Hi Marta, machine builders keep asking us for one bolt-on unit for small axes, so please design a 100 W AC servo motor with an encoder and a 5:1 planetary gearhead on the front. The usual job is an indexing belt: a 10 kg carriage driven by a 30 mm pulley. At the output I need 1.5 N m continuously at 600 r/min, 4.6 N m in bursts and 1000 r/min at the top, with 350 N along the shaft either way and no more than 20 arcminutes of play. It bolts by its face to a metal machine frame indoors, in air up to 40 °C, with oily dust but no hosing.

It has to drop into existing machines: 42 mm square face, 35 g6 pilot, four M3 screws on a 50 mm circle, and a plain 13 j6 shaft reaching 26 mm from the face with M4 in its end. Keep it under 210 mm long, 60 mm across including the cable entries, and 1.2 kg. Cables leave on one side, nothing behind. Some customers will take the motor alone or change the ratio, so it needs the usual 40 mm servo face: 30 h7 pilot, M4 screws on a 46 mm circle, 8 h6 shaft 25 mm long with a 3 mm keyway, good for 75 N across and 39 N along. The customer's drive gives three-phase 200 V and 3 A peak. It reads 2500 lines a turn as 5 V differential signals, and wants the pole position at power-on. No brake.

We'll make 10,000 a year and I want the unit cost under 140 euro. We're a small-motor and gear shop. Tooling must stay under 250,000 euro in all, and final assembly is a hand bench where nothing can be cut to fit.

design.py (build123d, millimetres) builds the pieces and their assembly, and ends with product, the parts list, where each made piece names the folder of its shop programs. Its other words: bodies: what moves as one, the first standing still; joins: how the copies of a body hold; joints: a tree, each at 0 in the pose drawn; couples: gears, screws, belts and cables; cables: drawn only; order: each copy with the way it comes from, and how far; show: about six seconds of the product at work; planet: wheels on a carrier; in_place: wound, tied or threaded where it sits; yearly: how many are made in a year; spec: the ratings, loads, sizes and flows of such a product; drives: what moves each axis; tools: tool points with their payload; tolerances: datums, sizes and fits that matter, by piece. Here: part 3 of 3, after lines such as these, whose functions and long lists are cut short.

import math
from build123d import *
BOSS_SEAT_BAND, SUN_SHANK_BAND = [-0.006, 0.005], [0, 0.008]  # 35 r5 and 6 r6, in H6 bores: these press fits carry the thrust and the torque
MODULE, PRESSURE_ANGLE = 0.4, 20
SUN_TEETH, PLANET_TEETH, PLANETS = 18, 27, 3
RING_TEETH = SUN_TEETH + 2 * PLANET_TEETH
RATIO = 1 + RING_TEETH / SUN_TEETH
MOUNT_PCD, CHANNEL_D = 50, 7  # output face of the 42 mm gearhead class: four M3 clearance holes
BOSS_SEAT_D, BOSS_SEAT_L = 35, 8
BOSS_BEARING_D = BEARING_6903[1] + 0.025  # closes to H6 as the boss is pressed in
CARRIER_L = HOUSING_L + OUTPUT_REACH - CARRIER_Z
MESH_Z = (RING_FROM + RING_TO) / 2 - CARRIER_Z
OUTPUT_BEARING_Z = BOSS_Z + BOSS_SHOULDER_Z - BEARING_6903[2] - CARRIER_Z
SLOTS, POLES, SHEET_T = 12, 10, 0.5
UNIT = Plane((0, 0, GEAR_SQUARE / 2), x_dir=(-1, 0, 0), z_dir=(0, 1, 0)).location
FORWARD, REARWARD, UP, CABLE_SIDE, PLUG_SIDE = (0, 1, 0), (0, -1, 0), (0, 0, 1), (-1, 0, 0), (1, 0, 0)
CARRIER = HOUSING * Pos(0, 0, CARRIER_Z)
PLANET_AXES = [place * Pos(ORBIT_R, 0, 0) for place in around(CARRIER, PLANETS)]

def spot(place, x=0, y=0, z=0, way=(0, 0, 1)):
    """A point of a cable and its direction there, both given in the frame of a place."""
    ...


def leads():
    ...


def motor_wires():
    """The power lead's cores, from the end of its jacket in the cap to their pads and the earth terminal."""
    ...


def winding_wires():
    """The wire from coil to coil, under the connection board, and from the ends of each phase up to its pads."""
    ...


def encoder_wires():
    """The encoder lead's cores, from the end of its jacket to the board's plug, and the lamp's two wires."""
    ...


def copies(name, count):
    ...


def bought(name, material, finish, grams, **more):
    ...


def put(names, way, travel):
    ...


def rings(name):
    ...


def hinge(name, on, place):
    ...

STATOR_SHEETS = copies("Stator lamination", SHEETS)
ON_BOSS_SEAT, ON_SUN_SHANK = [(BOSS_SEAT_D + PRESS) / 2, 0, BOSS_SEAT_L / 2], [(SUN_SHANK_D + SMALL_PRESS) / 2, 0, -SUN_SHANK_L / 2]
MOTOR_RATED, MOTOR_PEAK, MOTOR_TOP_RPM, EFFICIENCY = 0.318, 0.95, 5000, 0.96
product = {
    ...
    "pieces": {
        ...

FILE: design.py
        "Mask": bought("encoder reticle 4 x 4 x 0.7, chrome on glass", "glass", "clear", 0.03),
        "Receiver": bought("optical encoder receiver chip, six channels, 5 V, to 125 C, QFN32 5 x 5", "epoxy", "black plastic", 0.06),
        "Board socket": bought("board connector Molex Pico-Clasp 8 way, 501331 header with 501330 plug, 50 V 1 A, to 105 C", "nylon", "white plastic", 0.2),
        "Board plug": bought("board connector Molex Pico-Clasp 8 way, 501331 header with 501330 plug, 50 V 1 A, to 105 C", "nylon", "white plastic", 0.1),
        "Label": bought("self-adhesive rating label 24 x 34, polyester film", "PET", "#c8cacc plastic", 0.1),
        "Cable tie": bought("cable tie 2.5 x 100, nylon, 80 N", "pa66", "black plastic", 0.3, flexible=True),
        "Sleeve": bought("heat-shrink sleeve 9/3, 25 long", "polyolefin", "black rubber", 0.4),
        "Power plug": bought("plug Universal MATE-N-LOK, 4 way, 600 V 15 A, with crimp contacts", "nylon", "#efede0 plastic", 5),
        "Encoder plug": bought("plug 2.5 mm pitch, 9 way, 250 V 3 A, with crimp contacts", "nylon", "#e6dcb8 plastic", 3),
    },
    "bodies": {
        "frame": ["Gear housing-1"],
        "output": ["Output carrier-1", "Output bearing inner ring-1", "Output circlip-1", "Carrier bearing inner ring-1",
                   *copies("Planet pin", PLANETS), *copies("Thrust washer", 2 * PLANETS)],
        "rotor": [
            "Motor shaft-1", *copies("Magnet", POLES), "Magnet wrap-1", "Front bearing inner ring-1", "Rear bearing inner ring-1",
            "Disc shim-1", "Disc hub-1", "Code disc-1", "Disc screw-1", "Clamp hub-1", *copies("Clamp screw", 2), "Input bearing inner ring-1", "Hub circlip-1", "Sun gear-1"],
        # A needle cage turns slower than its planet, and the thrust washers float on their pins
        **{f"planet {k}": [f"Planet-{k}", f"Needle cage-{k}"] for k in range(1, PLANETS + 1)},
    },
    # The adapter's screws, the clamp screws, the access plug, the disc's screw and the base's screws are set with
    # removable thread locker, for which no join stands here
    "joins": [
        ["Pilot boss-1", "Gear housing-1", "press"],
        ["Output seal-1", "Pilot boss-1", "press"],
        ["Output bearing inner ring-1", "Output carrier-1", "press"],
        ["Output circlip-1", "Output carrier-1", "snap"],
        ["Carrier bearing inner ring-1", "Output carrier-1", "press"],
        ["Housing circlip-1", "Gear housing-1", "snap"],
        # The pins also have retaining compound, as have both rings of the 6903 and the stator in its frame
        *[[pin_name, "Output carrier-1", "press"] for pin_name in copies("Planet pin", PLANETS)],
        ["Sun gear-1", "Clamp hub-1", "press"],
        ["Input bearing inner ring-1", "Clamp hub-1", "press"],
        ["Hub circlip-1", "Clamp hub-1", "snap"],
        ["Adapter circlip-1", "Adapter-1", "snap"],
        ["Input seal-1", "Adapter-1", "press"],
        ["Clamp hub-1", "Motor shaft-1", "clamp"],
        ["Front bearing inner ring-1", "Motor shaft-1", "press"],
        ["Rear bearing inner ring-1", "Motor shaft-1", "press"],
        ["Rear bearing outer ring-1", "Rear bracket-1", "glue"],  # retaining compound, which cures under the wave washer's load
        *[[one, other, "weld"] for one, other in zip(STATOR_SHEETS, STATOR_SHEETS[1:])],
        *[[sheet, "Motor frame-1", "press"] for sheet in STATOR_SHEETS],
        # Insulators, liners, wedges, coils and board are bound by one vacuum varnishing; the coils' ends are also soldered to the board
        ["End insulator-1", STATOR_SHEETS[-1], "glue"],
        ["End insulator-2", STATOR_SHEETS[0], "glue"],
        *[[coil_name, "End insulator-2", "glue"] for coil_name in copies("Coil", SLOTS)],
        *[[f"Slot liner-{k}", f"{other}-{k}", "glue"] for k in range(1, SLOTS + 1) for other in ("Coil", "Slot wedge")],
        ["Connection board-1", "End insulator-2", "glue"],
        *[[name, other, "glue"] for name in copies("Magnet", POLES) for other in ("Motor shaft-1", "Magnet wrap-1")],
        ["Lamp-1", "Encoder base-1", "glue"],
        ["Code disc-1", "Disc hub-1", "glue"],
        ["Receiver-1", "Encoder board-1", "solder"],
        ["Mask-1", "Receiver-1", "glue"],
        ["Board socket-1", "Encoder board-1", "solder"],
        ["Board plug-1", "Board socket-1", "press"],  # a keyed plug with a friction lock, pulled by hand
        # Each ring is crimped on its lead's jacket and bedded in the adhesive that seals the nozzle
        ["Strain relief ring-1", "Power cap-1", "glue"],
        ["Strain relief ring-2", "Encoder cap-1", "glue"],
        ["Label-1", "Motor frame-1", "glue"],
    ],
    "joints": [
        hinge("output", "frame", CARRIER * Pos(0, 0, OUTPUT_BEARING_Z)),
        hinge("rotor", "frame", UNIT),
        *[hinge(f"planet {k + 1}", "output", place * Pos(0, 0, MESH_Z)) for k, place in enumerate(PLANET_AXES)],
    ],

    "couples": [
        *[{"follows": f"planet {k}", "drive": "output", "ratio": -RING_TEETH / PLANET_TEETH, "between": [f"Planet-{k}", "Gear housing-1"]} for k in range(1, PLANETS + 1)],
        {"follows": "rotor", "drive": "output", "ratio": RATIO, "between": ["Sun gear-1", "Planet-1"], "planet": True},
    ],
    "drives": [{"joint": "output", "by": ["Coil-1", "Magnet-1"], "rated": round(MOTOR_RATED * RATIO * EFFICIENCY, 1), "peak": round(MOTOR_PEAK * RATIO * EFFICIENCY, 1),
                "speed": MOTOR_TOP_RPM * 6 / RATIO, "brake": False}],
    # The load's inertia at the output is 0.0023 kg m2 at most, 30 times the rotor's through the gears: 10 kg on a belt over a 30 mm pulley; an estimate
    "tools": [{"on": "Output carrier-1", "at": tuple((CARRIER * Pos(0, 0, CARRIER_L)).position), "payload_kg": 10}],
    # Rails, both from the 100 W drive in its cabinet, whose breaker and current limit protect the winding and whose contactor and stop button cut it off:
    #   200 V, three phases, 1.1 A rated and 3 A peak: power plug, power lead (4 x 0.5 mm2), connection board, twelve coils in star;
    #   the green core earths the rear bracket at a screw of its own; the tie screws press the frame's bare end faces on bracket and flange,
    #   and the stack is shrunk into its bare bore.
    #   5 V, 0.2 A: encoder plug, encoder lead (8 x 0.08 mm2), board plug, encoder board; the board feeds the lamp by two wires
    #   and returns A, B and Z as three RS-422 pairs to the drive's encoder input. This version has no brake and no fan.
    # Each jacket is sealed into its nozzle with adhesive; the encoder lead's screen is left out
    "cables": [*leads(), *motor_wires(), *winding_wires(), *encoder_wires()],
    "order": [
        {"group": "stator", "steps": [
            {"put": [STATOR_SHEETS[0]]},
            *[put(sheet, FORWARD, 5) for sheet in STATOR_SHEETS[1:]],
            put(copies("Slot liner", SLOTS), FORWARD, 40),
            put("End insulator-1", FORWARD, 10),
            put("End insulator-2", REARWARD, 10),
            *[{"put": [coil_name], "in_place": "wound"} for coil_name in copies("Coil", SLOTS)],
            put(copies("Slot wedge", SLOTS), FORWARD, 45),
            put("Connection board-1", REARWARD, 10),
            put("Motor frame-1", FORWARD, 45)]},  # its two registers are then skimmed true to the stator's bore
        {"group": "rotor", "steps": [
            {"put": ["Motor shaft-1"]},
            *[put(name, REARWARD, 60) for name in copies("Magnet", POLES)],
            {"put": ["Magnet wrap-1"], "in_place": "wound"},  # the rotor is then balanced by grinding the core's end faces
            put(rings("Front"), FORWARD, 40),
            put(rings("Rear"), REARWARD, 20)]},
        {"group": "bracket", "steps": [
            {"put": ["Rear bracket-1"]},
            put("Earth washer-1", FORWARD, 15),
            put("Earth terminal-1", FORWARD, 15),
            put("Earth screw-1", FORWARD, 20),
            put("O-ring-2", REARWARD, 5)]},
        {"group": "disc", "steps": [{"put": ["Disc hub-1"]}, put("Code disc-1", REARWARD, 5), put("Disc shim-1", FORWARD, 10)]},
        {"group": "board", "steps": [
            {"put": ["Encoder board-1"]},
            put("Receiver-1", FORWARD, 5),
            put("Mask-1", FORWARD, 5),
            put(["Board socket-1", "Board plug-1"], REARWARD, 10)]},  # the plug comes with the lead, just before the cover
        *[{"group": f"planet {k}", "steps": [
            {"put": [f"Planet-{k}"]},
            put(f"Needle cage-{k}", FORWARD, 10),
            put(f"Thrust washer-{2 * k - 1}", REARWARD, 5),
            put(f"Thrust washer-{2 * k}", FORWARD, 5)]} for k in range(1, PLANETS + 1)],
        {"group": "carrier", "steps": [
            {"put": ["Output carrier-1"]},
            *[put(f"@planet {k + 1}", tuple(spot(place, way=(1, 0, 0))[1]), 15) for k, place in enumerate(PLANET_AXES)],
            put(copies("Planet pin", PLANETS), REARWARD, 20),
            put(rings("Carrier"), REARWARD, 10)]},
        {"group": "input", "steps": [
            {"put": ["Adapter-1"]},
            put(rings("Input"), REARWARD, 25),
            put("Adapter circlip-1", REARWARD, 20),
            {"group": "hub", "steps": [
                {"put": ["Clamp hub-1"]},
                put("Sun gear-1", FORWARD, 12),
                # Both screws stay slack until the gearhead is on the motor, and are tightened in turn through the plug's hole
                put("Clamp screw-1", PLUG_SIDE, 20),
                put("Clamp screw-2", CABLE_SIDE, 20)]},
            put("@hub", REARWARD, 50),
            put("Hub circlip-1", FORWARD, 28),
            put("Input seal-1", FORWARD, 25),
            put("O-ring-1", FORWARD, 20)]},
        {"group": "gearhead", "steps": [
            {"put": ["Gear housing-1"]},
            put("@carrier", REARWARD, 60),  # nothing grips it yet: it is turned until the planets slip into the ring
            put("Grease-1", FORWARD, 40),  # a metered bead on the teeth, from a nozzle
            put("Backing ring-1", FORWARD, 40),
            put(rings("Output"), FORWARD, 40),  # pressed on with the carrier's rear end on an anvil
            put("Output circlip-1", FORWARD, 35),
            put("Pilot boss-1", FORWARD, 40),
            put("Shim-1", REARWARD, 6),
            put("Housing circlip-1", REARWARD, 6),
            put("Output seal-1", FORWARD, 30),
            put("@input", REARWARD, 20),
            put(copies("Adapter screw", 4), REARWARD, 40)]},
        {"put": ["Front flange-1"]},
        put("Wave washer-1", REARWARD, 15),
        put("@rotor", REARWARD, 40),
        put("@stator", REARWARD, 62),
        # The power lead, with its cap, ring and gasket threaded on, is soldered to the open board; the gasket's collar rides into the bracket's notch
        put("Power gasket-1", CABLE_SIDE, 5),
        put("@bracket", REARWARD, 28),
        put(copies("Tie screw washer", 2), REARWARD, 10),
        put(copies("Tie screw", 2), REARWARD, 60),
        put("Encoder base-1", REARWARD, 14),
        put(copies("Base screw", 2), REARWARD, 25),
        put("Lamp-1", REARWARD, 15),
        put("@disc", REARWARD, 16),
        put("@board", REARWARD, 10),
        put(copies("Board screw", 3), REARWARD, 15),
        put("Disc screw-1", REARWARD, 16),  # with the rotor held on a pole by direct current, and the hub held by its slot
        put("Encoder cover-1", REARWARD, 35),
        put(copies("Cover screw", 4), REARWARD, 55),
        # Until here, caps, rings and the encoder's gasket hang on their leads
        put("Encoder gasket-1", CABLE_SIDE, 5),
        put(copies("Strain relief ring", 2), CABLE_SIDE, 15),
        put(["Power cap-1", "Encoder cap-1"], CABLE_SIDE, 12),
        put(copies("Cap screw", 4), CABLE_SIDE, 20),
        put("Label-1", UP, 5),
        put("@gearhead", FORWARD, 30),
        put(copies("Motor screw washer", 2), REARWARD, 10),
        put(copies("Motor screw", 2), REARWARD, 100),
        put("Access plug-1", PLUG_SIDE, 10),
        put([*copies("Sleeve", 2), "Power plug-1", "Encoder plug-1"], UP, 40),  # slid onto the leads, then shrunk or crimped
        {"put": ["Cable tie-1"], "in_place": "tied"},
    ],
    "show": [
        *[{"move": {"output": angle}, "seconds": 0.7} for angle in (90, 180, 270)],
        {"move": {"output": 720}, "seconds": 1.8},
        {"move": {"output": 0}, "seconds": 2.2},
    ],
    "tolerances": {
        "Pilot boss": {"datums": [[(BOSS_SEAT_D + BOSS_BEARING_D) / 4, 0, 0], ON_BOSS_SEAT], "features": [{"at": ON_BOSS_SEAT, "size": BOSS_SEAT_BAND}]},
        "Sun gear": {"datums": [ON_SUN_SHANK, [MODULE * SUN_TEETH / 2, 0, 0]], "features": [{"at": ON_SUN_SHANK, "size": SUN_SHANK_BAND}]},
    },
    "spec": {
        "grams": 1000,  # motor 0.5 kg; the gearhead's 0.5 kg is an estimate
        "volts": 200,
        "watts": 100,
        "mates": [["Gear housing-1", f"PCD {MOUNT_PCD}"], ["Output carrier-1", "M4"]],
        "loads": [{"joint": "output", "newton_metres": round(MOTOR_PEAK * RATIO * EFFICIENCY, 1)}, {"on": "Output carrier-1", "newtons": 350, "way": REARWARD}],
    },
}
